**Omnidirectional indoor patrol robot: contest prototype**

**Who and why**
- A student team needs a small wheeled security robot for a contest. It patrols a room, watches ahead and records what it sees.
- Judges will want to see the electronics, and students will change them often.

**Volume and money**
- One robot.
- No more than $500 for new parts and shop time. The kit listed below is already owned.

**Targets**
- Moves in any floor direction without turning first, at 0.2 m/s or more, and turns on the spot in a 400 mm gap.
- Fits a 300 x 300 x 400 mm crate with every lead plugged in.
- Under 2.5 kg complete.
- The chassis carries 1.5 kg of equipment, including whatever holds it.
- Survives a 100 N hand leaning on the middle of its top.
- Camera at least 150 mm above the floor, with a clear view ahead.
- 30 minutes of driving per charge.
- One switch, reached from above, cuts the drive while recording goes on.
- Drive battery changed without dismantling the robot.

**Environment**
- Dry, level, hard indoor floors.

**Must carry**
- x86 computer board, 99 x 74 mm, 5 V
- Compute module carrier, 127 x 72 mm, with Arduino R3 headers
- USB 3 depth camera, 150 mm wide, 1/4-20 socket in its foot (ISO 1222)
- 2.5 inch SATA drive, 100 x 70 x 7 mm
- USB power bank, 16 Ah, 145 x 60 x 22 mm
- Drive battery, three-cell lithium, 11.1 V 1,500 mAh, 100 x 32 x 18 mm, without its own protection
- Ultrasonic ranger, 45 x 20 mm, facing ahead

**Maker**
- A university prototype workshop that makes one-offs.
- No money for moulds or dies; two students assemble with hand tools.

The designer's answer:

**What the brief comes down to**

At 2 kg on three wheels, each carries 6.5 N. With the 100 N hand at the middle it carries (20 + 100) / 3 = 40 N. Driving needs little: 2 N of drag (a tenth of the weight) and 1 N to accelerate at 0.5 m/s². The harder problems are moving sideways, fitting seven pieces of kit into a small plan, and keeping them reachable.

**1. Three omniwheels**

Two driven wheels and a castor cost less but cannot move sideways. Four mecanum wheels can, but need a fourth motor and driver, and a rigid frame leaves one wheel light on an uneven floor. Three omniwheels at 120° always touch the floor. I buy double-row wheels, 48 mm across and rated for 2 kg; making 24 rollers for one robot would break the budget.

**2. Four small levels, not one large one**

The computer, carrier, power bank and drive cover about 32,000 mm² laid flat. A triangle with cut corners between the wheels gives about 18,000 mm². One level would therefore push the wheels outward, and the camera would still need a mast. Stacking gives the camera its height.

- Base, top face at 46 mm: motors below, drive pack and power board above.
- Control deck, 93 mm: motor drivers, carrier, ranger.
- Computer deck, 156 mm.
- Top deck, 219 mm: power bank, camera, drive, switch.

The upper posts are 58 mm because the plugs on the carrier's shield end 10 mm below the next deck, where the leads must bend.

**3. Motors sized by speed**

The 11.1 V pack may fall to 9.9 V. An 80:1 gearmotor that turns 120 rpm at 12 V then gives 99 rpm, or 0.25 m/s at a 24 mm radius. Even if one wheel supplied all 3 N, it would need 3 x 0.024 = 0.07 N m against 0.28 N m rated. That costs about 8% of the speed, leaving 0.23 m/s.

The motors lie radially under the base, tails inward, so the plan grows only by the wheels. There is no outer bearing. When the outer roller row bears, the load acts 31 mm from the gearbox face:

- The front bush (4 x 3.5 mm) sees about 3 MPa in use and 19 MPa under the hand.
- The 4 mm shaft sees about 210 MPa where its flat begins, under the hand. The bought shaft is steel of unstated grade, so this is to be tested.

**4. A base that is its own motor mount**

Three machined brackets would add parts, screws and setups. Instead, one 2 mm aluminium 5052 blank has a 40 mm wide tab bent down at each corner. A 10 mm return lip, 9 mm above the floor, turns the cut edge inward and leaves a rounded bend outside. The weakest section is beside the lead opening: 1,600 N mm over 20 mm³ gives 80 MPa under the hand, against a yield near 190 MPa.

**5. Metal below, acrylic above**

Six brass posts tie base and control deck together, two behind each wheel, so both sheets resist the wheel's overhang. Above, three nylon posts per level carry 5 mm white acrylic. It insulates and needs no bending or coating, which serves the cost aim. Under the hand the top deck averages about 6 MPa across its weakest section. Even five times that at the corners of the switch's cut-out is 30 MPa, against about 70 MPa for acrylic.

**6. Hubs**

A turned aluminium hub joins the 4 mm shaft to the wheel's keyed 12 mm bore. Its two set screws sit in the 10.75 mm gap between tab and wheel, where a key reaches them.

**7. Two supplies**

The power bank feeds computer, camera and drive: 14.5 W, or 2.9 A of its 3.6 A. The lithium pack feeds motors and carrier: 3 x 0.5 + 0.3 = 1.8 A. A rocker switch on the top deck cuts only the second supply, so recording goes on. As the pack has no protection, the power board adds a 5 A resettable fuse, a 9.9 V cut-off and a fuse per outlet.

**8. Camera and ranger**

The camera hangs beyond the front edge, centred 187 mm up. A 1/4-20 thumb screw holds its foot, and two pins behind the foot keep its aim. The ranger stands on a small shelf on the control deck, above the front wheel and below the camera.

**Making, for one robot**

- Base: laser-cut, bent, then anodised. The inside bend radius is 2 mm.
- Control deck: laser-cut, deburred, anodised.
- Computer deck, sensor shelf and upright: laser-cut acrylic.
- Top deck: laser-cut, then milled for sunk screw heads and the switch.
- Hubs: turned, with the keyway milled and the set-screw holes drilled and tapped.
- Driver, power and shield boards: etched FR4, soldered.
- Bought: gearmotors, wheels, posts, fasteners, switch, plugs.

**Cables**

- Motor and supply leads rise through 28 x 9 mm openings at the corners; two encoder leads pass a rubber grommet near the middle.
- Most board leads end in keyed plugs, not loose jumpers. The pack and switch plugs have two and three poles; the middle one of the three is empty, so swapping them closes no circuit.

**Assembly**

1. Fit brass posts and power board to the base, and plug in its leads, except the carrier's.
2. Screw on the gearmotors while their screw heads are open; then hubs and wheels.
3. Build up the control deck on the bench. Pass the carrier's lead down through it and plug that in. Lower the deck while drawing the other leads up through it, and screw it down.
4. Wire the drivers; fit carrier and shield.
5. Add three posts, the computer deck, three more posts and the top deck.
6. Fit power bank, camera and drive. Slide the pack in from the side, strap it, and connect it last.

For service, lift the bank off its hook-and-loop pads, undo the thumb screw and lift the camera off. The top deck's three screws are then free.

**Check against the brief**

- Any direction at 0.2 m/s: met by calculation, 0.23 m/s with the pack nearly empty.
- Turning in 400 mm: met; the camera's corner sweeps about 320 mm.
- Crate: met, about 270 x 230 x 335 mm with leads.
- Mass under 2.5 kg: met by estimate, 2.0 kg plus leads.
- 1.5 kg of equipment: met by estimate. With 0.85 kg of chassis, motors, wheels and pack it puts about 8 N on each wheel, rated for 20 N. What is fitted now weighs about 1.15 kg.
- 100 N hand: not met. The sheets hold, but 40 N is twice each wheel's rating, the front bushes see 19 MPa and the shafts 210 MPa. Before release the wheels must give way to ones rated for at least 5 kg, or 49 N, which may be larger and dearer: at the 2.5 kg limit each would carry (25 + 100) / 3 = 42 N. The model still has the wheels rated for 2 kg. Bushes and shafts are still to be tested.
- Camera: met, 187 mm up with nothing in front of it.
- 30 minutes: met by calculation; 1.5 Ah / 1.8 A = 50 minutes, somewhat less with the cut-off.
- Drive switch: met; it faces up in a 30 mm gap between bank and drive, and leaves the bank's supply on.
- Battery change: met; plug, strap, slide.
- Electronics seen and often changed: seen, through the open sides. Quick changes are not shown: the carrier and drivers lie under two decks, so a swap must be timed.
- $500: not costed; new parts and shop time must be priced before release. Catalogue wheels, the one-piece base and plain acrylic decks serve it.

**Weak spots still open**

- The same hand at the middle of a long edge can tip the robot. It presses 66 mm out, while the support line can be only 54 mm out: 1.2 N m against 1.1 N m from the weight. The team must say whether a hand may lean there; if so, the wheels, motors and base tabs must move 10 mm out together, which gives 0.7 N m against 1.2 N m.
- Sideways knocks bend the nylon posts at their M3 studs. Lift the robot by the base. Brass posts must replace them unless a sum for such a knock clears the nylon.
- Leads stand out past the wheels on the right and at the rear, and can snag. The camera is level with the front wheel's screw, so it meets a wall as early as the wheel does. The leads must be tied in or guarded, and the camera needs a bumper; neither is in the model yet.

design.py (build123d, millimetres) builds the pieces and their assembly, and ends with product, the parts list, where each made piece names the folder of its shop programs. Its other words: bodies: what moves as one, the first standing still; joins: how the copies of a body hold; joints: a tree, each at 0 in the pose drawn; couples: gears, screws, belts and cables; rolls: how it runs on the floor; cables: drawn only; order: each copy with the way it comes from, and how far; show: about six seconds of the product at work; along: threaded on before the wire is fixed; in_place: wound, tied or threaded where it sits; carries: the load of its use; yearly: how many are made in a year; spec: the ratings, loads, sizes and flows of such a product; drives: what moves each axis; tools: tool points with their payload; unit: two parts of one bought reducer or screw. Part 1 of 2:

FILE: design.py
"""Stacked-deck omniwheel robot: four decks on three double-row omniwheels."""
import math

from build123d import *


# ---- Decks: triangles with cut corners; at a corner, r runs outward and s sideways
CORNERS = {"near": 330, "left": 210, "far": 90}
DECK_R, DECK_END, SHEET = 91, 40, 2
UPPER_R, UPPER_END, ACRYLIC = 93, 45, 5
DECK_ROUND = 2
BASE_Z = 46
BRASS_LEN, BRASS_AF, BRASS_STUD, BRASS_TAPPED = 45, 5, 8, 11
WHITE_LEN, WHITE_AF, WHITE_STUD, WHITE_TAPPED = 58, 6, 12, 9
DECK2_Z = BASE_Z + BRASS_LEN + SHEET
DECK3_Z = DECK2_Z + WHITE_LEN + ACRYLIC
DECK4_Z = DECK3_Z + WHITE_LEN + ACRYLIC
POST_R, POST_S = 81, 16
M3, M3_PITCH, M3_CORE, M3_CLEAR, M3_LOOSE = 3, 0.5, 2.5, 3.4, 3.6
HEAD_SEAT_D, HEAD_SEAT_DEPTH = 6, 2.8
POST_CHAMFER, TAP_RUNOUT = 0.3, 2
BEND_R, TAB_FOOT_Z, LIP, LIP_ROUND = 2, 9, 10, 4
OPENING_R, OPENING = 71, (28, 9)
GRID_TURN = 30  # slots and boards lie square to the right-hand long edge
SLOT_W = 3
BASE_SLOTS = [((-57, 0), (-37, 0)), ((-58, 20), (-44, 20)), ((-25, -50), (-5, -50)), ((5, -50), (21, -50)), ((-27, -29), (-14, -16)), ((0, -21), (0, -44))]
DECK2_SLOT, DECK2_SLOT_W = ((3, -45), (35, -45)), 2.5
LEAD_HOLE_AT, LEAD_HOLE_D, LEAD_BORE = (-12, -16), 25, 21

# ---- Drives: 22 mm planetary gearmotor, 80:1, 4 mm shaft with a flat
AXLE_Z, RATIO, PACK_VOLTS, MOTOR_OHMS = 24, 80, 11.1, 6.5
MOTOR_D, GEARBOX_LEN, CAN_LEN, ENCODER_LEN = 22, 19, 34, 12
MOTOR_FACE_R = DECK_R - SHEET
PILOT_D, PILOT_HOLE = 7, 7.3
MOTOR_PCD, MOTOR_SCREW_TURNS, M2_CLEAR = 17, (90, 210, 330), 2.4
SHAFT_D, SHAFT_PLAY, SHAFT_LEN, SHAFT_FLAT = 4, 0.02, 19, 1.5
HUB_D, HUB_LEN, HUB_BORE_LEN, HUB_CHAMFER = 12, 31, 17, 0.5
SET_SCREW_Z, SET_SCREW_TURNS = 5, (0, -90)
M4, M4_PITCH, M4_CORE, M4_CLEAR, HUB_TAPPED = 4, 0.7, 3.3, 4.5, 10
KEY_W, KEY_DEPTH, KEYWAY_LEN, KEY_PLAY = 3, 1.5, 18, 0.3

# ---- Omniwheels: z is the axle, the outer face is +z
WHEEL_R, WHEEL_MID_R = 24, 114
WHEEL_TURN = {"near": 64, "left": 26, "far": 40}
ROLLERS, ROLLER_D, ROLLER_LEN, ROLLER_BORE, ROLLER_GAP = 4, 13, 19, 2.2, 0.5
ROLLER_R = WHEEL_R - ROLLER_D / 2
ROW_Z, STAGGER = 6.25, 180 / ROLLERS
CAP_H, RIM_R, RIM_ROUND = 6, 23.3, 6.5
WINDOW_END = 14
PIN_D, PIN_LEN, PIN_PLAY = 2, 24, 0.2
ROLLER_SLEEVE_D, ROLLER_SLEEVE_PROUD = 5, 0.3
WHEEL_BORE, CAP_FLOOR = 12.3, 3
CAP_SCREW_R, CAP_SCREW_CLEAR, CAP_SCREW_PILOT, CAP_PILOT_LEN, CAP_SEAT_D, CAP_SEAT_DEPTH = 17, 1.9, 1.3, 4.4, 3.6, 1.4
WASHER, FACE_RING = (14, 4.3, 1), (18, 15, 0.4)
FACE_Z = ROW_Z + CAP_H
HUB_R = WHEEL_MID_R + FACE_Z - CAP_FLOOR - HUB_LEN

# ---- Boards
PCB, SHORT_POST, TALL_POST, BOARD_POST_TAPPED, BOARD_HOLE = 1.6, 16, 25, 8, 3.2
COMPUTER, COMPUTER_AT, COMPUTER_TURN = (99, 74), (-6.5, -13.5), -6
COMPUTER_HOLES = [(x, y) for x in (-45.5, 45.5) for y in (-33, 33)]
SATA_X, JACK_Y, JACK_Z, USB_Y, USB_Z, USB_A = 3, 25, 6.5, 3, (3.75, 12), (12, 4.5)
SINK_AT, SINK, SINK_PINS, SINK_PITCH, SINK_FLARE = (-18, 6), 19, 6, 3.2, 6
COMPUTER_LAMPS = [(13, -31), (17, -33), (26, -31), (29, -34)]
CARRIER, CARRIER_AT, CARRIER_TURN = (72, 127), (-9, -70.5), 32
CARRIER_HOLES = [(12, 12), (63, 3.5), (12, 96), (63, 96)]
CARRIER_BUTTONS, CARRIER_JACK = [(4.5, 5), (4.5, 12), (4.5, 19), (4.5, 26), (20, 8), (18, 21), (51, 10)], (44, 108)
PITCH, PLUG_GRIP, HEADER_H, HEADER_PIN, STRIP_H, PIN_HOLE = 2.54, 0.04, 8.5, 0.64, 2.5, 1
SHIELD, SHIELD_AT, SHIELD_ROW = (54, 50), (30, 77.5), 9.5 * PITCH
# Arduino R3 header pattern, x, y and poles of each strip; it goes on one way only
STRIPS = {"high": (SHIELD_ROW, 4.3 * PITCH, 10), "low": (SHIELD_ROW, -5.3 * PITCH, 8), "power": (-SHIELD_ROW, 1.7 * PITCH, 8), "analog": (-SHIELD_ROW, -6.3 * PITCH, 6)}
SENSOR_PLUGS = {"near": (-14, -17, 0), "left": (0, -17, 0), "far": (14, -17, 0), "ranger": (8, 19, 0)}  # x, y, turn
COMMAND_PLUGS = {"near": (16, 8, 90), "left": (-16, 9, -90), "far": (16, -5, -90)}
DRIVER, DRIVER_HOLES = (20, 48), [(6, -20), (6, 20)]
DRIVERS = {"near": (52.5, -16, 0), "left": (-47.5, -9, 0), "far": (31.5, -19, 180)}
DRIVER_PLUGS = {"motor": (-4, -19), "supply": (-4.5, 11.5), "signal": (-4, 19.5)}
POWER, POWER_AT, POWER_HOLES = (60, 30), (-6, 47), [(-26, 4), (26, 4)]
POWER_PLUGS = {"pack": (17, -8), "switch": (-5, -8), "near": (17.5, 10), "far": (8.5, 10), "carrier": (-0.5, 10), "left": (-9.5, 10)}
BOARD_ROUND = 1.5
XH_PITCH, XH_TOP, VH_PITCH, VH_TOP = 2.5, PCB + 8.5, 3.96, PCB + 12.5
TERMINAL_PITCH, TERMINAL_MOUTH, TERMINAL_Z = 3.5, 4.5, PCB + 3
SWITCH_AT, SWITCH_HOLE, SWITCH_GRIP, SNAP_ROOM = (28, 22), (19.2, 12.9), 3, 0.2  # snap-in rocker, 19 x 13 cut-out, barbs 3 mm under its bezel, behind the power bank
SWITCH_PANEL = SWITCH_GRIP - SNAP_ROOM
SWITCH_SEAT, SWITCH_BODY, SWITCH_TAB, SWITCH_TABS, TAB_PLUG_LEN = (24, 18, 3), 11, (0.8, 4.8, 6.1), 7, 15  # 4.8 mm tabs
SWITCH_LEADS_AT, SWITCH_LEADS_D = (0, 70), 12

# ---- Sensor shelf and ultrasonic ranger
SHELF, SHELF_Y, SHELF_T, SHELF_CLEAR = (80, 30), 73, 3, 8
SHELF_SCREWS = [(-22, 66), (22, 66)]
UPRIGHT, UPRIGHT_CUT, TAB_W, TAB_PLAY = (56, 22), 6, 14, 0.4
RANGER, RANGER_EYE_D, RANGER_EYES = (45, 20), 16, 26  # HC-SR04

# ---- Batteries, camera, drive
PACK, PACK_AT, PACK_TURN = (100, 32, 18), (37, 18), 23
STRAP_X, STRAP_W, STRAP_T, STRAP_SLOT = 10, 10, 1, (13, 3)
BANK, BANK_AT, BANK_TURN, BANK_WALL, BANK_CAP = (145, 60.4, 21.5), (7.5, -19), -11, 1, 2
BANK_PORT_Y, BANK_PORT_Z = 17, (-4.25, 4.25)
CELL_D, CELL_LEN = 18.4, 65  # 18650
TAPE, BANK_PAD, BANK_PAD_X = (40, 20, 1), (40, 20, 1.5), 35
FOOT_PAD, FOOT_PAD_AT = (60, 34, 19), (-24, 47)
TRIPOD_AT, TRIPOD_D, TRIPOD_PITCH, TRIPOD_CLEAR, TRIPOD_DEPTH, TRIPOD_SCREW = (-10, 64), 6.35, 1.27, 6.6, 8, 9.5  # 1/4-20 tripod socket, ISO 1222: the screw stands 4.5 over the deck
STOP_D, STOP_LEN, STOP_HOLE, STOP_SPAN = 4, 10, 4.1, 28  # two pins behind the camera's foot keep its aim and take a knock from ahead
CAMERA, CAMERA_AT, RIB_PITCH = (150, 22, 29), (-17, 128, 187.5), 7
DRIVE, DRIVE_AT, DRIVE_TILT = (100, 70, 7), (4.5, 74, 253), (10.5, 8, 2)  # SFF-8201
DRIVE_HOLES = [(x, y) for x in (-40.6, 36) for y in (-30.85, 30.85)]
DATA_Y, POWER_Y, CUT_LEAD_Y = -12, 9, 9
DRIVE_RECESS, DRIVE_RECESS_X = (70, 63, 0.3), -3
LENSES = (-42, -14, 14, 42)
DRIVE_TAPE_AT, FOOT_LEAF, FOOT_LEAF_AT = (2, -2), (60, 28, 14), (-6, -2)

LOW = (Align.CENTER, Align.CENTER, Align.MIN)
HIGH = (Align.CENTER, Align.CENTER, Align.MAX)
CUT = Mode.SUBTRACT


# ---- Places
def corner(name, r=0, s=0, z=0):
    return Rot(0, 0, CORNERS[name]) * Pos(r, s, z)


def axle(name, r):
    """z along the axle, outward; y up."""
    return corner(name, r, 0, AXLE_Z) * Plane.YZ.location


def flat(place):
    return place.position.X, place.position.Y


def spots(place, points):
    return [flat(place * Pos(*p)) for p in points]


GRID = Rot(0, 0, GRID_TURN)
FLIP = Rot(180, 0, 0)
POSTS = [flat(corner(c, POST_R, s)) for c in CORNERS for s in (-POST_S, POST_S)]
COLUMNS = [flat(corner("near", POST_R, -POST_S)), flat(corner("left", POST_R, POST_S)), flat(corner("far", POST_R, POST_S))]
MOTORS = {c: axle(c, MOTOR_FACE_R) for c in CORNERS}
SHAFTS = {c: MOTORS[c] * Rot(0, 0, WHEEL_TURN[c]) for c in CORNERS}
HUBS = {c: axle(c, HUB_R) * Rot(0, 0, WHEEL_TURN[c]) for c in CORNERS}
WHEELS = {c: axle(c, WHEEL_MID_R) * Rot(0, 0, WHEEL_TURN[c]) for c in CORNERS}
ROWS = [Pos(0, 0, ROW_Z), Rot(0, 0, STAGGER) * FLIP * Pos(0, 0, ROW_Z)]
ROLLER_SEATS = [Rot(0, 0, k * 360 / ROLLERS) * Pos(ROLLER_R, 0, 0) * Rot(90, 0, 0) for k in range(ROLLERS)]
SPOKES = [Rot(0, 0, STAGGER + k * 360 / ROLLERS) * Pos(CAP_SCREW_R, 0, 0) for k in range(ROLLERS)]
ROLLER_PLACES = [WHEELS[c] * row * seat for c in CORNERS for row in ROWS for seat in ROLLER_SEATS]
AT_COMPUTER = Pos(*COMPUTER_AT, DECK3_Z + SHORT_POST + PCB) * Rot(0, 0, COMPUTER_TURN)
AT_CARRIER = Pos(*CARRIER_AT, DECK2_Z + TALL_POST + PCB) * Rot(0, 0, CARRIER_TURN)
AT_DRIVER = {c: GRID * Pos(x, y, DECK2_Z + SHORT_POST) * Rot(0, 0, turn) for c, (x, y, turn) in DRIVERS.items()}
AT_POWER = Pos(*POWER_AT, BASE_Z + SHORT_POST)
AT_SHIELD = AT_CARRIER * Pos(*SHIELD_AT, HEADER_H + STRIP_H)
AT_SENSOR, AT_COMMAND = ({name: AT_SHIELD * Pos(x, y) * Rot(0, 0, turn) for name, (x, y, turn) in plugs.items()} for plugs in (SENSOR_PLUGS, COMMAND_PLUGS))
STRIP_PINS = [(x, y + (k - (poles - 1) / 2) * PITCH) for x, y, poles in STRIPS.values() for k in range(poles)]
AT_SWITCH = Pos(*SWITCH_AT, DECK4_Z - ACRYLIC + SWITCH_PANEL)
AT_TABS = [AT_SWITCH * Pos(side * SWITCH_TABS / 2, 0, -SWITCH_BODY) for side in (-1, 1)]
STOPS = [(FOOT_PAD_AT[0] + side * STOP_SPAN / 2, FOOT_PAD_AT[1] - (FOOT_PAD[1] + STOP_D) / 2) for side in (-1, 1)]
AT_PACK = Pos(*PACK_AT, BASE_Z) * Rot(0, 0, PACK_TURN)
AT_ALARM = AT_PACK * Pos(17, 8, PACK[2])
AT_T_PLUG = Pos(94, 55, 53) * Rot(0, 0, -5)
AT_BANK = Pos(*BANK_AT, DECK4_Z + BANK_PAD[2] + BANK[2] / 2) * Rot(0, 0, BANK_TURN)
AT_SPLICE = AT_BANK * Pos(BANK[0] / 2 + 31, BANK_PORT_Y, 0)
AT_DRIVE = Pos(*DRIVE_AT) * Rot(*DRIVE_TILT)
AT_CAMERA = Pos(*CAMERA_AT)
AT_SATA_PLUG = AT_COMPUTER * Pos(SATA_X, -COMPUTER[1] / 2, 3) * Rot(0, 0, -90)
AT_ANGLE_PLUG, AT_POWER_PLUG = (AT_DRIVE * Pos(DRIVE[0] / 2, y) for y in (DATA_Y, POWER_Y))
AT_CAMERA_PLUG, AT_STICK = (AT_COMPUTER * Pos(-COMPUTER[0] / 2 - 1, USB_Y, z) * Rot(0, 0, 180) for z in USB_Z)
AT_BARREL_PLUGS = [AT_COMPUTER * Pos(COMPUTER[0] / 2, JACK_Y, JACK_Z), AT_CARRIER * Pos(*CARRIER_JACK, JACK_Z) * Rot(0, 0, 180)]
SHELF_EDGE = SHELF_Y + SHELF[1] / 2
AT_UPRIGHT = Pos(0, SHELF_EDGE, DECK2_Z + SHELF_T) * Rot(90, 0, 0)
AT_RANGER = Pos(0, SHELF_EDGE + TAPE[2], DECK2_Z + SHELF_T + UPRIGHT[1] / 2)
AT_RIBBON_TAPE = Pos(-27, -57, BASE_Z)
SLEEVE_LEN = 24
AT_SLEEVE = {"near": Pos(16, -46, 54) * Rot(0, 0, 35), "far": Pos(-10, -51, 53) * Rot(0, 0, 60) * Rot(0, -22, 0), "left": Pos(-15, -44, 57) * Rot(0, 0, 68) * Rot(0, -22, 0)}
AT_OUTLET = {name: AT_POWER * Pos(*at) for name, at in POWER_PLUGS.items()}
AT_SUPPLY, AT_SIGNAL, AT_TERMINAL = ({c: AT_DRIVER[c] * Pos(*DRIVER_PLUGS[name]) for c in CORNERS} for name in ("supply", "signal", "motor"))
HEAVY_OUTLETS, LIGHT_OUTLETS = {"pack": 2, "switch": 3}, (*CORNERS, "carrier")
COMPUTER_POSTS = spots(AT_COMPUTER, COMPUTER_HOLES)
CARRIER_POSTS = spots(AT_CARRIER, CARRIER_HOLES)
DRIVER_POSTS = [p for c in CORNERS for p in spots(AT_DRIVER[c], DRIVER_HOLES)]
POWER_POSTS = spots(AT_POWER, POWER_HOLES)
STRAP_SLOTS = [AT_PACK * Pos(STRAP_X, side * (PACK[1] + STRAP_T) / 2, -BASE_Z) for side in (-1, 1)]


# ---- Sketches and features that several pieces share
def deck_corners(r, end):
    return [flat(corner(c, r, s)) for c in sorted(CORNERS, key=CORNERS.get) for s in (-end / 2, end / 2)]


def slot(ends, width):
    a, b = (Vector(p) for p in spots(GRID, ends))
    with Locations((a + b) / 2):
        SlotCenterToCenter((b - a).length, width, rotation=math.degrees(math.atan2(b.Y - a.Y, b.X - a.X)), mode=CUT)


def openings(*names, less=0):
    with Locations(*[corner(c, OPENING_R) for c in names]):
        SlotOverall(OPENING[0] - less, OPENING[1] - less, rotation=90, mode=CUT)


def holes(points, d):
    with Locations(*points):
        Circle(d / 2, mode=CUT)


def block(x, y, z, mode=Mode.ADD):
    """A box between pairs of limits."""
    with Locations((sum(x) / 2, sum(y) / 2, sum(z) / 2)):
        Box(x[1] - x[0], y[1] - y[0], z[1] - z[0], mode=mode)


def drum(d, z0, z1, at=(0, 0), mode=Mode.ADD):
    with Locations((*at, z0)):
        Cylinder(d / 2, z1 - z0, align=LOW, mode=mode)


def turned(points, mode=Mode.ADD):
    """A half section (r, z) revolved about z."""
    with BuildSketch(Plane.XZ) as half:
        Polygon(*points, align=None)
    revolve(half.sketch, Axis.Z, mode=mode)


def rod(d, x0, x1, y=0, z=0, mode=Mode.ADD):
    """A cylinder along x."""
    with Locations(((x0 + x1) / 2, y, z)):
        Cylinder(d / 2, x1 - x0, rotation=(0, 90, 0), mode=mode)


def bar(width, height, radius, x0, x1, y=0, z=0, mode=Mode.ADD):
    """A rounded section along x."""
    with BuildSketch(Plane.YZ.offset(x0)) as section:
        with Locations((y, z)):
            RectangleRounded(width, height, radius) if 2 * radius < height else SlotOverall(width, height)
    extrude(section.sketch, x1 - x0, mode=mode)


# ---- Decks
def motor_holes(mode=CUT):
    Circle(PILOT_HOLE / 2, mode=mode)
    with PolarLocations(MOTOR_PCD / 2, len(MOTOR_SCREW_TURNS), MOTOR_SCREW_TURNS[0]):
        Circle(M2_CLEAR / 2, mode=mode)


def base_top():
    """The base between its bends."""
    with BuildSketch() as top:
        Polygon(*deck_corners(DECK_R - BEND_R - SHEET, DECK_END), align=None)
        holes(POSTS + POWER_POSTS, M3_CLEAR)
        openings(*CORNERS)
        for ends in BASE_SLOTS:
            slot(ends, SLOT_W)
        with Locations(*STRAP_SLOTS):
            SlotOverall(*STRAP_SLOT, mode=CUT)
    return top.sketch


def make_base():
    """Bent from one blank: a motor tab with a return lip at each corner."""
    outer = BEND_R + SHEET
    with BuildPart() as tab:
        with BuildSketch(Plane.XZ):
            with BuildLine():
                FilletPolyline((DECK_R - outer - 1, BASE_Z), (DECK_R, BASE_Z), (DECK_R, TAB_FOOT_Z), (DECK_R - LIP, TAB_FOOT_Z), radius=outer)
                Line((DECK_R - LIP, TAB_FOOT_Z), (DECK_R - LIP, TAB_FOOT_Z + SHEET))
                FilletPolyline((DECK_R - LIP, TAB_FOOT_Z + SHEET), (MOTOR_FACE_R, TAB_FOOT_Z + SHEET), (MOTOR_FACE_R, BASE_Z - SHEET), (DECK_R - outer - 1, BASE_Z - SHEET), radius=BEND_R)
                Line((DECK_R - outer - 1, BASE_Z - SHEET), (DECK_R - outer - 1, BASE_Z))
            make_face()
        extrude(amount=DECK_END / 2, both=True)
        fillet(tab.edges().filter_by(Axis.Z).group_by(Axis.X)[0], LIP_ROUND)
        with BuildSketch(Plane.YZ.offset(MOTOR_FACE_R)):
            with Locations((0, AXLE_Z)):
                motor_holes(Mode.ADD)
        extrude(amount=SHEET, mode=CUT)
    top = Pos(0, 0, BASE_Z) * base_top()
    with BuildPart() as base:
        extrude(top, -SHEET)
        with Locations(*[corner(c) for c in CORNERS]):
            add(tab.part)
    return base.part


def make_control_deck():
    with BuildPart() as deck:
        with BuildSketch() as outline:
            Polygon(*deck_corners(DECK_R, DECK_END), align=None)
            fillet(outline.vertices(), DECK_ROUND)
            holes(POSTS + CARRIER_POSTS + DRIVER_POSTS + SHELF_SCREWS, M3_CLEAR)
            holes([LEAD_HOLE_AT], LEAD_HOLE_D)
            openings(*CORNERS)
            slot(DECK2_SLOT, DECK2_SLOT_W)
        extrude(amount=SHEET)
    return deck.part


def upper_outline():
    with BuildSketch() as outline:
        Polygon(*deck_corners(UPPER_R, UPPER_END), align=None)
        fillet(outline.vertices(), DECK_ROUND)
        holes(POSTS, M3_LOOSE)
    return outline.sketch


def make_computer_deck():
    outline = upper_outline()
    with BuildPart() as deck:
        extrude(outline, ACRYLIC)
        with Locations(*COMPUTER_POSTS):
            Hole(M3_LOOSE / 2)
        with Locations(SWITCH_LEADS_AT):
            Hole(SWITCH_LEADS_D / 2)
    return deck.part


def make_top_deck():
    outline = upper_outline()
    with BuildPart() as deck:
        extrude(outline, ACRYLIC)
        with Locations(*[(x, y, ACRYLIC) for x, y in COLUMNS]):
            CounterBoreHole(M3_LOOSE / 2, HEAD_SEAT_D / 2, HEAD_SEAT_DEPTH)
        with BuildSketch():
            with Locations(TRIPOD_AT):
                Circle(TRIPOD_CLEAR / 2)
            with Locations(*STOPS):
                Circle(STOP_HOLE / 2)
            with Locations(SWITCH_AT):
                Rectangle(*SWITCH_HOLE)
        extrude(amount=ACRYLIC, mode=CUT)
        with BuildSketch(Plane.XY.offset(SWITCH_PANEL)):
            with Locations(SWITCH_AT):
                RectangleRounded(*SWITCH_SEAT)
        extrude(amount=ACRYLIC, mode=CUT)
    return deck.part


def make_sensor_shelf():
    with BuildPart() as shelf:
        with BuildSketch() as outline:
            with Locations((0, SHELF_Y)):
                RectangleRounded(*SHELF, DECK_ROUND)
            with Locations((0, SHELF_EDGE)):
                Rectangle(TAB_W + TAB_PLAY, 2 * SHELF_T, mode=CUT)
            holes([(-POST_S, POST_R), (POST_S, POST_R)], SHELF_CLEAR)
            holes(SHELF_SCREWS, M3_CLEAR)
            openings("far", less=1.5)  # keeps the supply leads off the metal edge below
        extrude(amount=SHELF_T)
    return shelf.part


def make_sensor_upright():
    with BuildPart() as upright:
        with BuildSketch() as outline:
            Rectangle(*UPRIGHT, align=(Align.CENTER, Align.MIN))
            chamfer(outline.vertices().group_by(Axis.Y)[-1], UPRIGHT_CUT)
            Rectangle(TAB_W, SHELF_T, align=(Align.CENTER, Align.MAX))
        extrude(amount=SHELF_T)
    return upright.part


# ---- Bought: M3 hexagon stand-offs
def tapped_end(z, way, depth):
    """A blind M3 hole from the face at z, with its chamfer, the drill's run-out and its point."""
    point = M3_CORE / 2 / math.tan(math.radians(59))
    steps = [(0, 0), (M3 / 2 + 0.1, 0), (M3 / 2, 0.1), (M3 / 2, depth), (M3_CORE / 2, depth), (M3_CORE / 2, depth + TAP_RUNOUT), (0, depth + TAP_RUNOUT + point)]
    turned([(r, z + way * h) for r, h in steps], CUT)


def hexagon(af, length):
    with BuildSketch() as section:
        RegularPolygon(af / 2, 6, major_radius=False)
    extrude(section.sketch, length)


def stud_post(af, length, stud, depth):
    with BuildPart() as post:
        hexagon(af, length)
        drum(M3, -stud, 0)
        chamfer(post.edges().group_by(Axis.Z)[0], POST_CHAMFER)
        tapped_end(length, -1, depth)
    return post.part


def make_brass_post():
    return stud_post(BRASS_AF, BRASS_LEN, BRASS_STUD, BRASS_TAPPED)


def make_white_post():
    return stud_post(WHITE_AF, WHITE_LEN, WHITE_STUD, WHITE_TAPPED)


def make_short_post():
    with BuildPart() as post:
        hexagon(WHITE_AF, SHORT_POST)
        Hole(M3 / 2)
    return post.part


def make_tall_post():
    with BuildPart() as post:
        hexagon(WHITE_AF, TALL_POST)
        tapped_end(0, 1, BOARD_POST_TAPPED)
        tapped_end(TALL_POST, -1, BOARD_POST_TAPPED)
    return post.part


# ---- Hub
def make_hub():
    """Two set screws lock it on the 4 mm shaft; its keyway drives the wheel."""
    with BuildPart() as hub:
        Cylinder(HUB_D / 2, HUB_LEN, align=LOW)
        chamfer(hub.edges().filter_by(GeomType.CIRCLE), HUB_CHAMFER)
        Hole(M4_CORE / 2)
        turned([(0, 0), (SHAFT_D / 2 + 0.3, 0), (SHAFT_D / 2, 0.3), (SHAFT_D / 2, HUB_BORE_LEN), (0, HUB_BORE_LEN + 1.2)], CUT)
        drum(M4, HUB_LEN - HUB_TAPPED, HUB_LEN, mode=CUT)
        with Locations(*[Rot(0, 0, turn) * Pos(0, 0, SET_SCREW_Z) * Rot(0, 90, 0) for turn in SET_SCREW_TURNS]):
            Cylinder(M3 / 2, HUB_D, align=LOW, mode=CUT)
        with BuildSketch(Plane.YZ.offset(HUB_D / 2 - KEY_DEPTH)):
            with Locations((0, HUB_LEN)):
                SlotOverall(2 * KEYWAY_LEN, KEY_W, rotation=90)
        extrude(amount=KEY_DEPTH, mode=CUT)
    return hub.part


# ---- Bought: omniwheel
def roller_radius(along, gap=0):
    """The barrel's flank is an arc of the wheel's rim."""
    return math.sqrt((WHEEL_R + gap) ** 2 - along**2) - ROLLER_R


def barrel(gap=0):
    half = ROLLER_LEN / 2 + gap
    with BuildPart() as body:
        with BuildSketch(Plane.XZ):
            with BuildLine():
                flank = RadiusArc((roller_radius(half, gap), half), (roller_radius(half, gap), -half), WHEEL_R + gap)
                Polyline(flank @ 1, (0, -half), (0, half), flank @ 0)
            make_face()
        revolve(axis=Axis.Z)
    return body.part


def make_roller():
    """The rubber tread."""
    body = barrel()
    with BuildPart() as roller:
        add(body)
        Hole(ROLLER_SLEEVE_D / 2)
    return roller.part


def make_roller_sleeve():
    """The tread is moulded on it. It runs on the pin, and its ends keep the rubber off the spokes."""
    with BuildPart() as sleeve:
        Cylinder(ROLLER_SLEEVE_D / 2, ROLLER_LEN + 2 * ROLLER_SLEEVE_PROUD)
        Hole(ROLLER_BORE / 2)
    return sleeve.part


def roller_room():
    """What one row of rollers and pins takes out of the wheel's body."""
    room, half = barrel(ROLLER_GAP), ROLLER_LEN / 2 + ROLLER_GAP
    with BuildPart() as pocket:
        with BuildSketch():
            with BuildLine():
                ThreePointArc((WINDOW_END, half), (ROLLER_R - roller_radius(0, ROLLER_GAP) - 0.1, 0), (WINDOW_END, -half))
                Polyline((WINDOW_END, -half), (WHEEL_R, -half), (WHEEL_R, half), (WINDOW_END, half))
            make_face()
        extrude(amount=ROW_Z, both=True)
        with Locations(ROLLER_SEATS[0]):
            add(room)
            Cylinder((PIN_D + PIN_PLAY) / 2, PIN_LEN + 2 * PIN_PLAY)
    return [Rot(0, 0, k * 360 / ROLLERS) * pocket.part for k in range(ROLLERS)]


def rim_radius(height):
    return RIM_R - RIM_ROUND + math.sqrt(RIM_ROUND**2 - height**2)


def wheel_cap(floor):
    """Closes one row of rollers and traps its pins; z = 0 is the plane of the pins."""
    rooms = roller_room()
    with BuildPart() as cap:
        with BuildSketch(Plane.XZ):
            with BuildLine():
                rim = RadiusArc((rim_radius(CAP_H), CAP_H), (RIM_R, 0), RIM_ROUND)
                Polyline(rim @ 1, (0, 0), (0, CAP_H), rim @ 0)
            make_face()
        revolve(axis=Axis.Z)
        add(rooms, mode=CUT)
        drum(WHEEL_BORE, 0, CAP_H - floor, mode=CUT)
        Hole(M4_CLEAR / 2)
        lead_in(0, 1) if floor else lead_in(CAP_H, -1)
        with BuildSketch(Plane.XY.offset(CAP_H)):
            Circle(FACE_RING[0] / 2)
            Circle(FACE_RING[1] / 2, mode=CUT)
        extrude(amount=-FACE_RING[2], mode=CUT)
        with Locations(*[Pos(0, 0, CAP_H) * spoke for spoke in SPOKES]):
            CounterBoreHole(CAP_SCREW_CLEAR / 2, CAP_SEAT_D / 2, CAP_SEAT_DEPTH)
    return cap.part


def lead_in(z, way):
    turned([(0, z), (WHEEL_BORE / 2 + HUB_CHAMFER, z), (WHEEL_BORE / 2, z + way * HUB_CHAMFER), (0, z + way * HUB_CHAMFER)], CUT)


def make_outer_cap():
    return wheel_cap(CAP_FLOOR)


def make_inner_cap():
    return wheel_cap(0)


def make_wheel_core():
    """The inner halves of both rows, with the key."""
    rooms = [row * room for row in ROWS for room in roller_room()]
    with BuildPart() as core:
        with BuildSketch(Plane.XZ):
            with BuildLine():
                RadiusArc((RIM_R, ROW_Z), (rim_radius(ROW_Z), 0), RIM_ROUND)
                RadiusArc((rim_radius(ROW_Z), 0), (RIM_R, -ROW_Z), RIM_ROUND)
                Polyline((RIM_R, -ROW_Z), (WHEEL_BORE / 2, -ROW_Z), (WHEEL_BORE / 2, ROW_Z), (RIM_R, ROW_Z))
            make_face()
        revolve(axis=Axis.Z)
        add(rooms, mode=CUT)
        lead_in(-ROW_Z, 1)
        half = (KEY_W - KEY_PLAY) / 2
        block((HUB_D / 2 - KEY_DEPTH + KEY_PLAY, WHEEL_BORE / 2 + 1), (-half, half), (1 - ROW_Z, ROW_Z))
        with Locations(*[row * spoke for row in ROWS for spoke in SPOKES]):
            Cylinder(CAP_SCREW_PILOT / 2, CAP_PILOT_LEN, align=HIGH, mode=CUT)
    return core.part


# ---- Circuit boards that the shop makes
def bare_board(size, points, d=BOARD_HOLE):
    with BuildPart() as board:
        with BuildSketch():
            RectangleRounded(*size, BOARD_ROUND)
            holes(points, d)
        extrude(amount=PCB)
    return board.part


def make_driver_board():
    return bare_board(DRIVER, DRIVER_HOLES)


def make_power_board():
    return bare_board(POWER, POWER_HOLES)


def make_shield_board():
    return bare_board(SHIELD, STRIP_PINS, PIN_HOLE)


# ---- Bought: fasteners
def pan_screw(d, length, head_d, head_h):
    with BuildPart() as screw:
        turned([(0, -length), (0.38 * d, -length), (d / 2, 0.12 * d - length), (d / 2, 0), (head_d / 2, 0), (head_d / 2, 0.45 * head_h), (0.42 * head_d, 0.8 * head_h), (0.29 * head_d, head_h), (0, head_h)])
        with Locations((0, 0, head_h)), PolarLocations(0, 2, 0, 180):
            Box(0.5 * head_d, 0.12 * head_d, 0.6 * head_h, align=HIGH, mode=CUT)
    return screw.part


def grub_screw(length):
    with BuildPart() as screw:
        turned([(0, -length), (1.15, -length), (1.5, 0.36 - length), (1.5, 0), (0, 0)])
        with BuildSketch():
            RegularPolygon(0.75, 6, major_radius=False)
        extrude(amount=-1.6, mode=CUT)
    return screw.part


def make_nut():
    with BuildPart() as nut:
        hexagon(5.5, 2.4)
        drum(5.2, 0, 4)
        Hole(M3 / 2)
    return nut.part


def ring(outside, bore, length):
    with BuildPart() as part:
        drum(outside, 0, length)
        Hole(bore / 2)
    return part.part


def dowel(d, length):
    with BuildPart() as pin:
        drum(d, 0, length)
        chamfer(pin.edges().filter_by(GeomType.CIRCLE), d / 10)
    return pin.part


def make_camera_screw():
    with BuildPart() as screw:
        drum(TRIPOD_D, -TRIPOD_SCREW, 0)
        chamfer(screw.edges().group_by(Axis.Z)[0], 0.6)
        drum(16, 0, 6)
        with PolarLocations(8, 18):
            Cylinder(0.6, 6, align=LOW, mode=CUT)
    return screw.part


# ---- Bought: gearmotor
def make_gearbox():
    with BuildPart() as box:
        drum(MOTOR_D, -GEARBOX_LEN, 0)
        drum(PILOT_D, 0, SHEET)
        Hole(2.75)
        drum(18, -GEARBOX_LEN, -7, mode=CUT)
        with PolarLocations(MOTOR_PCD / 2, len(MOTOR_SCREW_TURNS), MOTOR_SCREW_TURNS[0]):
            Cylinder(1, 5.5, align=HIGH, mode=CUT)
    return box.part


def make_output_shaft():
    with BuildPart() as shaft:
        drum(SHAFT_D - SHAFT_PLAY, -8, SHAFT_LEN)
        chamfer(shaft.edges().group_by(Axis.Z)[-1], 0.3)
        block((SHAFT_FLAT, SHAFT_D), (-SHAFT_D, SHAFT_D), (4, SHAFT_LEN), CUT)
        drum(17.5, 0.1 - GEARBOX_LEN, -7.1)
        drum(4.2, -GEARBOX_LEN, -14, mode=CUT)
    return shaft.part


def make_motor_can():
    """With the magnet that stands inside the coreless winding."""
    back = -GEARBOX_LEN - CAN_LEN
    with BuildPart() as can:
        drum(MOTOR_D, back, -GEARBOX_LEN)
        drum(MOTOR_D - 3, back + 2, -GEARBOX_LEN - 2, mode=CUT)
        drum(14, back + 7, -GEARBOX_LEN)
        Hole(0.78)
    return can.part


def make_rotor():
    """Sun pinion, shaft, winding cup and slotted encoder disc."""
    back = -GEARBOX_LEN - CAN_LEN
    with BuildPart() as rotor:
        drum(18, back + 4, -GEARBOX_LEN - 4)
        drum(15, back + 6, -GEARBOX_LEN, mode=CUT)
        drum(14, back - 5, back - 4)
        with Locations((0, 0, back - 4.5)), PolarLocations(5, 4):
            Box(2, 2, 2, mode=CUT)
        drum(1.5, back - 6, -GEARBOX_LEN + 1)
        drum(4, 0.1 - GEARBOX_LEN, -14.1)
    return rotor.part


def make_encoder():
    back = -GEARBOX_LEN - CAN_LEN
    with BuildPart() as cap:
        drum(MOTOR_D, back - ENCODER_LEN, back)
        chamfer(cap.edges().group_by(Axis.Z)[0], 1)
        drum(MOTOR_D - 3, back - ENCODER_LEN + 3, back, mode=CUT)
        block((-3, 3), (3.5, 10), (back - 7, back - 2))
        drum(15, back - 5.5, back - 3.5, mode=CUT)
    return cap.part


# ---- Bought: computer; z = 0 is the board's top
def make_computer():
    x, y = COMPUTER[0] / 2, COMPUTER[1] / 2
    with BuildPart() as board:
        with BuildSketch():
            RectangleRounded(*COMPUTER, 3)
            holes(COMPUTER_HOLES, BOARD_HOLE)
        extrude(amount=-PCB)
        with Locations(SINK_AT):
            Box(25, 27, 1.5, align=LOW)
        with Locations((6, -2), (6, 12)):
            Box(13, 9, 1, align=LOW)
        with Locations((-24, -24), (-13, -20), (4, -17), (22, -15), (22, 24)):
            Box(6, 6, 1, align=LOW)
        with Locations((-22, -31.5)), GridLocations(4, 0, 7, 1):
            Box(2, 3.2, 1.2, align=LOW)
        with Locations((-26, -14), (-12, -12), (15, -9), (38, -17)), GridLocations(2.4, 3, 4, 2):
            Box(1.2, 2, 0.8, align=LOW)
        block((-34, 0), (y - 8, y - 3), (0, 2.5))
        block((SATA_X - 8, SATA_X + 8), (-y, 7 - y), (0, 6))
        block((SATA_X - 6, SATA_X + 6), (-y, 5 - y), (1.5, 4.5), CUT)
        block((x - 14, x), (JACK_Y - 4.5, JACK_Y + 4.5), (0, 11))
        rod(5.5, x - 9, x, JACK_Y, JACK_Z, CUT)  # 5.5 x 2.1 barrel jack
        block((8, 23), (-25.25, -22.75), (0, 2.5))
        block((27, 33), (-28.5, -22.5), (0, 2.5))
        drum(3.5, 0, 4, (30, -25.5))
    return board.part


def make_header_pins():
    with BuildPart() as pins:
        Box(5 * PITCH + 0.64, 0.64, 0.2, align=LOW)
        with GridLocations(PITCH, 0, 6, 1):
            Box(0.64, 0.64, 6, align=LOW)
    return pins.part


def make_heat_sink():
    with BuildPart() as sink:
        Box(SINK, SINK, 2, align=LOW)
        rows = [k - (SINK_PINS - 1) / 2 for k in range(SINK_PINS)]
        with Locations(*[Pos(i * SINK_PITCH, j * SINK_PITCH, 1) * Rot(-j * SINK_FLARE, i * SINK_FLARE, 0) for i in rows for j in rows]):
            Box(1.5, 1.5, 9, align=LOW)
    return sink.part


def make_network_jack():
    with BuildPart() as jack:  # RJ45
        block((-22, 0), (-8, 8), (0, 13.5))
        block((-14, 0), (-6, 6), (4.5, 11.5), CUT)
        block((-14, 0), (-3, 3), (2, 5), CUT)
        with Locations(*[(-6, side * 8, z) for side in (-1, 1) for z in (4, 9.5)]):  # the screen's spring fingers
            Box(9, 1.2, 1.6)
    return jack.part


def make_usb_stack():
    with BuildPart() as stack:
        block((0, 17), (-7, 7), (0, 15.5))
        with Locations(*[(4.5, 0, z) for z in USB_Z]):
            Box(9, *USB_A, mode=CUT)
    return stack.part


def shell(length, width, height):
    """A small metal socket, open toward +x."""
    with BuildPart() as part:
        block((-length, 0), (-width / 2, width / 2), (0, height))
        block((2 - length, 0), (0.6 - width / 2, width / 2 - 0.6), (0.5, height - 0.5), CUT)
    return part.part


def slab(length, width, height):
    with BuildPart() as part:
        Box(length, width, height, align=LOW)
    return part.part


def make_putty():
    """A collar kneaded round a post's foot."""
    with BuildPart() as putty:
        turned([(0, 0), (6, 0), (5.5, 1), (4, 2.2), (0, 2.2)])
        with BuildSketch():
            RegularPolygon(WHITE_AF / 2, 6, major_radius=False)
        extrude(amount=3, mode=CUT)
    return putty.part


# ---- Bought: compute module and its carrier; the origin is the near left corner of the top
def make_carrier():
    with BuildPart() as board:
        with BuildSketch():
            RectangleRounded(*CARRIER, 3, align=(Align.MIN, Align.MIN))
            holes(CARRIER_HOLES, BOARD_HOLE)
        extrude(amount=-PCB)
        with Locations((46, 44), (46, 62), (30, 84), (46, 80)):
            Box(8, 8, 1.2, align=LOW)
        block((58, 63), (9, 19), (0, 4))
        with Locations((28, 24), (42, 26), (54, 24)), GridLocations(2.4, 3, 3, 2):
            Box(1.2, 2, 0.8, align=LOW)
        with Locations(SHIELD_AT):  # Arduino R3 socket strips
            for x, y, poles in STRIPS.values():
                with Locations((x, y)):
                    Box(PITCH, poles * PITCH, HEADER_H, align=LOW)
            with Locations(*[(x, y, HEADER_H) for x, y in STRIP_PINS]):
                Box(HEADER_PIN - PLUG_GRIP, HEADER_PIN - PLUG_GRIP, 6.5, align=HIGH, mode=CUT)
        with Locations(CARRIER_JACK):  # 5.5 x 2.1 barrel jack
            block((0, 14), (-4.5, 4.5), (0, 11))
            rod(5.5, 0, 9, 0, JACK_Z, CUT)
    return board.part


def make_button():
    with BuildPart() as button:
        Box(5, 5, 2, align=LOW)
        drum(3.2, 2, 3.5)
    return button.part


def pin_strip(poles):
    """z = 0 is the shield's underside."""
    with BuildPart() as strip:
        Box(PITCH, poles * PITCH, STRIP_H, align=HIGH)
        with Locations((0, 0, 3)), GridLocations(0, PITCH, 1, poles):
            Box(HEADER_PIN, HEADER_PIN, 9 + STRIP_H, align=HIGH)
    return strip.part


def board_plug(poles, pitch, wall, depth, top):
    """A crimp housing in its socket, off centre so that it goes in one way only; z = 0 is the board's underside."""
    half = (poles - 1) * pitch / 2 + wall
    with BuildPart() as plug:
        block((-half, half), depth, (PCB + 0.8, top))
        chamfer(plug.edges().group_by(Axis.Z)[0], 0.3)
        block((-half - 0.7, half + 0.7), depth, (top - 1.3, top))
        with GridLocations(pitch, 0, poles, 1):
            Box(HEADER_PIN, HEADER_PIN, top - 2, align=LOW, mode=CUT)
    return plug.part


def xh_plug(poles):
    return board_plug(poles, XH_PITCH, 1.65, (-2.6, 1.55), XH_TOP)


def vh_plug(poles):
    return board_plug(poles, VH_PITCH, 1.15, (-4, 1.2), VH_TOP)


def grommet(hole, bore):
    with BuildPart() as part:
        drum(hole + 3, -SHEET - 1.5, 1.5)
        fillet(part.edges().filter_by(GeomType.CIRCLE), 1)
        drum(hole + 4, -SHEET, 0, mode=CUT)
        drum(hole, -SHEET, 0)
        Hole(bore / 2)
    return part.part


def make_ranger():
    with BuildPart() as ranger:
        block((-RANGER[0] / 2, RANGER[0] / 2), (0, PCB), (-RANGER[1] / 2, RANGER[1] / 2))
        with BuildSketch(Plane.XZ.offset(-PCB)):
            with GridLocations(RANGER_EYES, 0, 2, 1):
                Circle(RANGER_EYE_D / 2)
        extrude(amount=-12)
        with BuildSketch(Plane.XZ.offset(-PCB - 12)):
            with GridLocations(RANGER_EYES, 0, 2, 1):
                Circle(RANGER_EYE_D / 2 - 1.5)
        extrude(amount=1, mode=CUT)
        block((-2 * PITCH, 2 * PITCH), (0, PITCH), (RANGER[1] / 2 - 2, RANGER[1] / 2 + 8))
    return ranger.part


# ---- Bought: drive pack
def make_pack():
    length, width, height = PACK
    with BuildPart() as pack:
        for x, wider, higher, radius in ((-10, 0, 0, 3), (-6, 1.5, 0, 4), (0, 0, -3, 7)):  # the wrap bulges over the tabs, and shrinks to an open mouth
            with BuildSketch(Plane.YZ.offset(length / 2 + x)):
                with Locations((0, height / 2)):
                    RectangleRounded(width + wider, height + higher, radius)
        loft(ruled=True)
        bar(width, height, 3, -length / 2, length / 2 - 10, 0, height / 2)
        fillet(pack.edges().group_by(Axis.X)[0], 2)
        bar(width - 2, height - 5, 6, length / 2 - 2, length / 2, 0, height / 2, CUT)
    return pack.part


def make_strap():
    """A band round the pack and the base."""
    height = PACK[2] + SHEET
    with BuildPart() as strap:
        bar(PACK[1] + 2 * STRAP_T, height + 2 * STRAP_T, 2, -STRAP_W / 2, STRAP_W / 2, 0, height / 2 - SHEET)
        bar(PACK[1], height, 1, -STRAP_W / 2, STRAP_W / 2, 0, height / 2 - SHEET, CUT)
    return strap.part


def make_switch():
    with BuildPart() as switch:
        block((-10.5, 10.5), (-7.5, 7.5), (0, 2))
        block((-9.5, 9.5), (-6.35, 6.35), (-SWITCH_BODY, 0))
        with Locations((0, 0, -SWITCH_BODY)), GridLocations(SWITCH_TABS, 0, 2, 1):
            Box(*SWITCH_TAB, align=HIGH)
        with BuildSketch(Plane.XZ):
            Polygon((-8, 2), (8, 2), (8, 5), (0, 3.2), (-8, 3), align=None)
            Polygon((-10.1, -SWITCH_GRIP), (-9.5, -8), (9.5, -8), (10.1, -SWITCH_GRIP), align=None)
        extrude(amount=5, both=True)
    return switch.part


def make_tab_plug():
    with BuildPart() as plug:
        Box(3.5, 7, TAB_PLUG_LEN, align=HIGH)
        chamfer(plug.edges().filter_by(Axis.Z), 0.8)
        Box(SWITCH_TAB[0] - PLUG_GRIP, SWITCH_TAB[1], SWITCH_TAB[2] + 0.5, align=HIGH, mode=CUT)
    return plug.part


def make_alarm():
    with BuildPart() as alarm:
        block((0, 22), (-12.5, 12.5), (0, 9))
        block((22, 26), (-11.5, 11.5), (2, 5))
        block((26, 31), (-9.5, -1), (3, 4))
    return alarm.part


def make_alarm_display():
    """Three digits of seven windows each."""
    with BuildPart() as display:
        Box(12, 22, 3, align=LOW)
        with BuildSketch(Plane.XY.offset(3)):
            with GridLocations(0, 7, 1, 3):
                with GridLocations(4.2, 0, 3, 1):
                    Rectangle(0.9, 3)
                with GridLocations(4.2, 4.4, 2, 2):
                    Rectangle(3, 0.9)
        extrude(amount=-0.3, mode=CUT)
    return display.part


def make_balance_plug():
    with BuildPart() as plug:  # JST XH, 4 poles
        block((26, 34), (-11.5, 1), (0.5, 6.5))
        block((26, 31), (-9.5, -1), (3, 4 - PLUG_GRIP), CUT)
    return plug.part


def make_t_plug():
    """Both halves, mated."""
    with BuildPart() as plug:
        bar(13, 8, 1, -8, 8)
        with GridLocations(2, 0, 7, 1), Locations((0, 6.5), (0, -6.5)):
            Box(0.8, 1, 8, mode=CUT)
    return plug.part


# ---- Bought: power bank; x along it, the origin at its middle
def make_bank_sleeve():
    length, width, height = BANK
    with BuildPart() as sleeve:
        bar(width, height, height / 2, -length / 2, length / 2)
        chamfer(sleeve.edges().filter_by(Plane.YZ), 0.5)
        bar(width - 2 * BANK_WALL, height - 2 * BANK_WALL, height / 2, -length / 2, length / 2, mode=CUT)
    return sleeve.part


def bank_end(ports):
    length, width, height = BANK
    with BuildPart() as end:
        bar(width - 2 * BANK_WALL, height - 2 * BANK_WALL, height / 2, length / 2 - BANK_CAP, length / 2)
        if ports:
            button_y = (height - width) / 2
            rod(13, length / 2 - 0.6, length / 2, button_y, mode=CUT)
            rod(12, length / 2 - 1, length / 2, button_y)
            bar(8, 3, 1, length / 2 - 1.6, length / 2, 0, -1.5, CUT)  # micro USB
            with Locations(*[(length / 2, BANK_PORT_Y, z) for z in BANK_PORT_Z]):
                Box(10, *USB_A, mode=CUT)
    return end.part


def make_bank_board():
    end = BANK[0] / 2 - BANK_CAP
    with BuildPart() as board:
        block((0, end), (10, 11), (-8.5, 8.5))
        block((end - 14, end), (10, 24), (-7.5, 7.5))
        block((25, 35), (11, 16), (-5, 5))
        with Locations(*[(end, BANK_PORT_Y, z) for z in BANK_PORT_Z]):
            Box(14, *USB_A, mode=CUT)
    return board.part


def make_cell():
    with BuildPart() as cell:
        drum(CELL_D, 0, CELL_LEN - 1.2)
        drum(6.6, 0, CELL_LEN)
    return cell.part


# ---- Bought: plugs; x = 0 is the socket's mouth, the lead leaves toward +x
def relief(d0, d1, x0, x1):
    """A ribbed, tapering strain relief."""
    step = (x1 - x0) / 4
    rod(d1 - 1, x0, x1)
    for k in range(4):
        rod(d0 + (d1 - d0) * k / 3, x0 + k * step + 0.8, x0 + (k + 1) * step)


def make_usb_plug():
    with BuildPart() as plug:
        with BuildSketch(Plane.XY.offset(-4)):
            Polygon((0, -8), (15, -8), (21, -4.5), (21, 4.5), (15, 8), (0, 8), align=None)
        extrude(amount=8)
        chamfer(plug.edges().filter_by(Plane.XY), 1)
        with Locations((-4, 0, 0)):
            Box(8, USB_A[0], USB_A[1] + PLUG_GRIP)
        relief(7, 5.5, 21, 30)
    return plug.part


def make_usb_stick():
    with BuildPart() as stick:
        bar(16, 7, 1.5, 0, 30)
        with Locations((-4, 0, 0)):
            Box(8, USB_A[0], USB_A[1] + PLUG_GRIP)
    return stick.part


def make_barrel_plug():
    with BuildPart() as plug:
        rod(5.5 + PLUG_GRIP, -8.5, 0)
        rod(10.5, 0, 19)
        relief(9, 5.5, 19, 31)
    return plug.part


def make_sata_plug():
    with BuildPart() as plug:
        bar(14, 6.5, 1, 0, 17)
        block((-4.5, 0), (-6, 6), (-1.5, 1.5 + PLUG_GRIP))
        block((2, 8), (-4, 4), (3, 4))
    return plug.part


def make_sata_angle_plug():
    with BuildPart() as plug:
        block((0, 17), (-7, 7), (-6, 0))
        block((9, 17), (-6, 6), (0, 5))
        chamfer(plug.edges().filter_by(Axis.Y), 0.8)
        block((-5, 0), (-6, 6), (-4.5, PLUG_GRIP - 1.5))
    return plug.part


def make_sata_power_plug():
    with BuildPart() as plug:
        block((0, 15), (-12, 12), (-7, 0.5))
        with Locations((9, 0, 0.5)), GridLocations(0, 4, 1, 5):
            Box(9, 1.5, 1.6, mode=CUT)
        block((-5, 0), (-11, 11), (-4.5, PLUG_GRIP - 1.5))
        rod(2, 9, 15, CUT_LEAD_Y, -3, CUT)
    return plug.part


def make_cut_lead():
    """The plug's 12 V lead, which the drive does not need."""
    with BuildPart() as lead:
        rod(2, 9, 22, CUT_LEAD_Y, -3)
    return lead.part


def make_splice():
    """Packing tape wound round the joined 5 V leads, and folded down."""
    with BuildPart() as tape:
        for x, z, width, height in ((0, 0, 11, 17), (9, -1, 10, 15), (17, -2, 9, 15)):
            with BuildSketch(Plane.YZ.offset(x)):
                with Locations((0, z)):
                    RectangleRounded(width, height, 3.5)
        loft()
        with BuildSketch(Plane.XZ) as fold:
            Polygon((13, 4), (23, 8), (27, -12), (20, -18), (14, -10), align=None)
            fillet(fold.vertices(), 1)
        extrude(amount=5, both=True)
    return tape.part


def make_sleeve():
    with BuildPart() as sleeve:
        bar(7.5, 3.5, 1.5, 0, SLEEVE_LEN)
    return sleeve.part


def make_ribbon_tape():
    with BuildPart() as tape:
        bar(12, 14, 2.5, -5, 5, 0, 7)
        bar(10.5, 12.5, 1.5, -5, 5, 0, 7, CUT)
    return tape.part

# ---- Bought: drive; z = 0 is its upper face
def make_drive():
    length, width, height = DRIVE
    with BuildPart() as drive:
        with BuildSketch():
            RectangleRounded(length, width, 2)
        extrude(amount=-height)
        chamfer(drive.edges().filter_by(Plane.XY), 0.5)
        with Locations(*DRIVE_HOLES):
            Hole(M3_CORE / 2, 3)
        with Locations(*[Pos(x, math.copysign(width / 2, y), -3.5) * Rot(90, 0, 0) for x, y in DRIVE_HOLES]):
            Cylinder(M3_CORE / 2, 4, mode=CUT)
        with BuildSketch(Pos(DRIVE_RECESS_X, 0)):
            RectangleRounded(*DRIVE_RECESS[:2], 1)
        extrude(amount=-DRIVE_RECESS[2], mode=CUT)
        block((length / 2 - 7, length / 2), (-22, 24), (-1, 0), CUT)
        block((length / 2 - 8.5, length / 2), (-23.5, 25.5), (-0.4, 0), CUT)  # the socket's frame and its three lugs
        with Locations(*[(length / 2 - 9.5, y) for y in (-22, -5, 24)]):
            Box(3, 3, 0.4, align=HIGH, mode=CUT)
        block((length / 2 - 5.5, length / 2), (DATA_Y - 6, DATA_Y + 6), (-4.5, -1.5), CUT)  # SATA data
        block((length / 2 - 5.5, length / 2), (POWER_Y - 11, POWER_Y + 11), (-4.5, -1.5), CUT)  # SATA power
    return drive.part


# ---- Bought: depth camera
def make_camera():
    width, depth, height = CAMERA
    with BuildPart() as camera:
        for y, less, radius in ((0, 0, 6), (depth / 2, 1, 7), (depth, 5, 7)):
            with BuildSketch(Plane.XZ.offset(y)):
                RectangleRounded(width - 3 * less, height - 2 * less, radius)
        loft()
        with BuildSketch(Plane.YZ) as groove:
            with Locations((-depth / 2 - 4, 0)):
                Rectangle(depth, height + 2)
            with Locations((0, 0)):
                RectangleRounded(2 * depth - 5, height - 4, 11, mode=CUT)
        grooves = extrude(groove.sketch, 1.5, both=True, mode=Mode.PRIVATE)
        with Locations(*[(side * (18 + k * RIB_PITCH), 0, 0) for side in (-1, 1) for k in range(7)]):
            add(grooves, mode=CUT)
    return camera.part


def make_camera_front():
    with BuildPart() as front:
        with BuildSketch(Plane.XZ):
            RectangleRounded(CAMERA[0], CAMERA[2], 6)
            with Locations(*[(x, 0) for x in LENSES]):
                Circle(5, mode=CUT)
        extrude(amount=-2.5)
    return front.part


def make_camera_foot():
    """The folded clip, in the robot's frame: sole, oval pad, hinge, raised leaf and the arm to the camera."""
    sole, x = DECK4_Z, CAMERA_AT[0]
    length, width, height = FOOT_PAD
    leaf = Plane(AT_DRIVE * Pos(*FOOT_LEAF_AT, -DRIVE[2] - TAPE[2]))
    camera = AT_CAMERA * make_camera()
    with BuildPart() as foot:
        with BuildSketch(Pos(*FOOT_PAD_AT, sole)):
            RectangleRounded(length, width, 14)
        extrude(amount=height)
        fillet(foot.edges().group_by(Axis.Z)[-1], 1.5)
        with BuildSketch(Pos(*FOOT_PAD_AT, sole + height - 4)):  # the seam of its lid
            RectangleRounded(length + 2, width + 2, 15)
            RectangleRounded(length - 1, width - 1, 13.5, mode=CUT)
        extrude(amount=0.6, mode=CUT)
        with Locations((*FOOT_PAD_AT, sole + height - 1.2 + 80)):  # and the lid's dish
            Sphere(80, rotation=(90, 0, 0), mode=CUT)
        block((x - 18, 18), (52, 87), (sole, sole + 8))
        with Locations(Pos(12, 69.5, sole + 10) * Rot(90, 0, 0)):  # the hinge's three knuckles and its pin
            Cylinder(4.5, 35)
            Cylinder(2, 37)
            with Locations(*[(0, 0, k * 12) for k in (-1, 0, 1)]):
                Cylinder(5.5, 11)
        with BuildSketch(Plane.YZ.offset(x)) as arm:
            Polygon((60, sole), (98, sole), (104, 190), (114, 190), (114, 206), (104, 238), (60, 238), align=None)
            fillet(arm.vertices().group_by(Axis.Y)[-1].sort_by(Axis.X)[-1], 10)
        extrude(amount=11, both=True)
        with BuildSketch(leaf):
            RectangleRounded(*FOOT_LEAF[:2], 5)
        extrude(amount=-FOOT_LEAF[2])
        drum(TRIPOD_D, sole, sole + TRIPOD_DEPTH, TRIPOD_AT, CUT)
        add(camera, mode=CUT)
    return foot.part


# ---- Cables
def on(place, *point):
    return tuple((place * Pos(*point)).position)


def way(place, *direction):
    return Vector(on(place, *direction)) - place.position


def end(place, point, direction, across=(0, 1, 0), pitch=None):
    """Where a loom leaves a part: the point, the way out, the line along which its wires lie, and their pitch there."""
    return Vector(on(place, *point)), way(place, *direction), way(place, *across), pitch


def loom(d, colours, first, points, last, spread=1):
    """Wires side by side, twisting evenly from one end to the other; at an end with a pitch, the first colour lands on pole 1."""
    path = [first[0], *map(Vector, points), last[0]]
    chords = [(b - a).normalized() for a, b in zip(path, path[1:])]
    ways = [first[1], *((a + b).normalized() for a, b in zip(chords, chords[1:])), -last[1]]
    sides = [first[2]]
    for a, b in zip(ways, ways[1:]):
        sides.append((sides[-1] - (a + b) * (sides[-1].dot(b) / (1 + a.dot(b)))).normalized())
    twist = sides[-1].get_signed_angle(last[2], ways[-1])
    if abs(twist) > 90 and not (first[3] and last[3]):
        twist, colours = twist - math.copysign(180, twist), colours[::-1] if last[3] else colours
    pitches = [first[3] or d, *[d * spread] * len(points), last[3] or d]
    sides = [side.rotate(Axis((0, 0, 0), w), twist * k / (len(path) - 1)) * pitch for k, (side, w, pitch) in enumerate(zip(sides, ways, pitches))]
    return [{"d": d, "finish": colour, "through": [["frame", tuple(p + side * (k - (len(colours) - 1) / 2)), tuple(w)] for p, side, w in zip(path, sides, ways)]} for k, colour in enumerate(colours)]


RED, BLACK, WHITE, YELLOW = "#d8321e plastic", "black plastic", "white plastic", "#e8c21e plastic"
PAIR, SIGNAL, ENCODER, RIBBON = (RED, BLACK), (YELLOW, WHITE, BLACK), (RED, WHITE, YELLOW, BLACK), (WHITE,) * 4  # flat cables are round cores side by side
UP, OUT, BACK, ALONG = (0, 0, 1), (1, 0, 0), (-1, 0, 0), (1, 0, 0)
TAIL = -GEARBOX_LEN - CAN_LEN - ENCODER_LEN
POWER_END, SUPPLY_END, SIGNAL_END, SENSOR_END, COMMAND_END = ({name: end(place, (0, 0, XH_TOP), UP, ALONG, XH_PITCH) for name, place in places.items()} for places in (AT_OUTLET, AT_SUPPLY, AT_SIGNAL, AT_SENSOR, AT_COMMAND))
POWER_END |= {name: end(AT_OUTLET[name], (0, 0, VH_TOP), UP, ALONG, (poles - 1) * VH_PITCH) for name, poles in HEAVY_OUTLETS.items()}
TERMINAL_END = {c: end(AT_TERMINAL[c], (0, -TERMINAL_MOUTH, TERMINAL_Z), (0, -1, 0), ALONG, TERMINAL_PITCH) for c in CORNERS}
MOTOR_END = {c: end(MOTORS[c], (MOTOR_D / 2, 0, TAIL + 6), OUT) for c in CORNERS}
RIBBON_END = {c: end(MOTORS[c], (0, 3, TAIL), (0, 0, -1), ALONG) for c in CORNERS}
SLEEVE_IN = {c: end(AT_SLEEVE[c], (0, 0, 0), BACK) for c in CORNERS}
SLEEVE_OUT = {c: end(AT_SLEEVE[c], (SLEEVE_LEN, 0, 0), OUT) for c in CORNERS}

# The way of each loom between its two ends
ROUTES = {
    "sata": [(-11, -77, 177), (-18, -88, 182), (-30, -93, 194), (-40, -90, 209), (-44, -83, 220), (-39, -59, 240), (-35, -42, 255), (-34, -26, 278), (-36, -12, 297), (-26, 5, 308), (-2, 25, 314), (37, 48, 326), (66, 62, 327), (77, 67, 308), (74, 66, 283)],
    "computer supply": [(147, -26, 214), (145, -14, 194), (133, -5, 178), (116, -1, 176), (94, 0, 178)],
    "drive supply": [(105, -4, 244), (107, 24, 245), (100, 55, 245), (84, 82, 243)],
    "drive ground": [(99, 0, 229), (78, 22, 232), (74, 44, 237), (81, 63, 240), (78, 77, 240)],
    "camera": [(-99, 2, 179), (-106, 12, 186), (-99, 25, 201), (-78, 30, 219), (-65, 41, 231), (-60, 53, 236), (-55, 69, 235), (-47, 83, 223), (-40, 91, 199)],
    "pack": [(107, 26, 58), (121, 30, 58), (126, 43, 55), (118, 53, 53)],
    "main": [(75, 57, 54), (61, 58, 58), (48, 56, 66), (36, 50, 80), (20, 42, 87)],
    "balance": [(88, 45, 56), (95, 49, 62), (92, 46, 69)],
    "switch": [(-12, 45, 86), (-14, 63, 84), (-10, 70, 86), (-4, 73, 94), (-6, 69, 112), (-5, 73, 132), (0, 70, 153), (4, 63, 172), (19, 52, 180), (26, 29, 181)],
    "near supply": [(11, 59, 80), (10, 69, 93), (10, 68, 105), (14, 57, 119), (23, 39, 131), (36, 25, 133)],
    "far supply": [(3, 59, 80), (4, 69, 92), (6, 70, 104), (10, 60, 118), (19, 35, 130), (29, 15, 137), (41, -2, 134)],
    "carrier supply": [(-6, 60, 81), (-6, 69, 93), (-12, 67, 105), (-27, 58, 111), (-42, 41, 105), (-59, 24, 101), (-68, 17, 113), (-64, 22, 124)],
    "left supply": [(-20, 48, 87), (-39, 18, 86), (-59, -13, 79), (-64, -26, 89), (-59, -33, 102), (-49, -41, 116), (-45, -40, 129), (-45, -29, 131)],
    "near motor": [(41, 2, 25), (55, -2, 28), (65, -20, 37), (66, -27, 46), (61, -35, 56), (54, -49, 61), (60, -63, 64), (74, -62, 67), (85, -44, 67), (87, -27, 68), (80, -19, 74), (70, -23, 84), (66, -27, 95), (65, -24, 106)],
    "left motor": [(-16, -40, 25), (-21, -55, 27), (-38, -58, 33), (-52, -48, 39), (-59, -42, 45), (-66, -40, 54), (-73, -47, 63), (-69, -64, 69), (-53, -64, 70), (-49, -49, 71), (-58, -38, 78), (-62, -36, 91), (-58, -43, 103), (-42, -70, 112), (-30, -67, 114)],
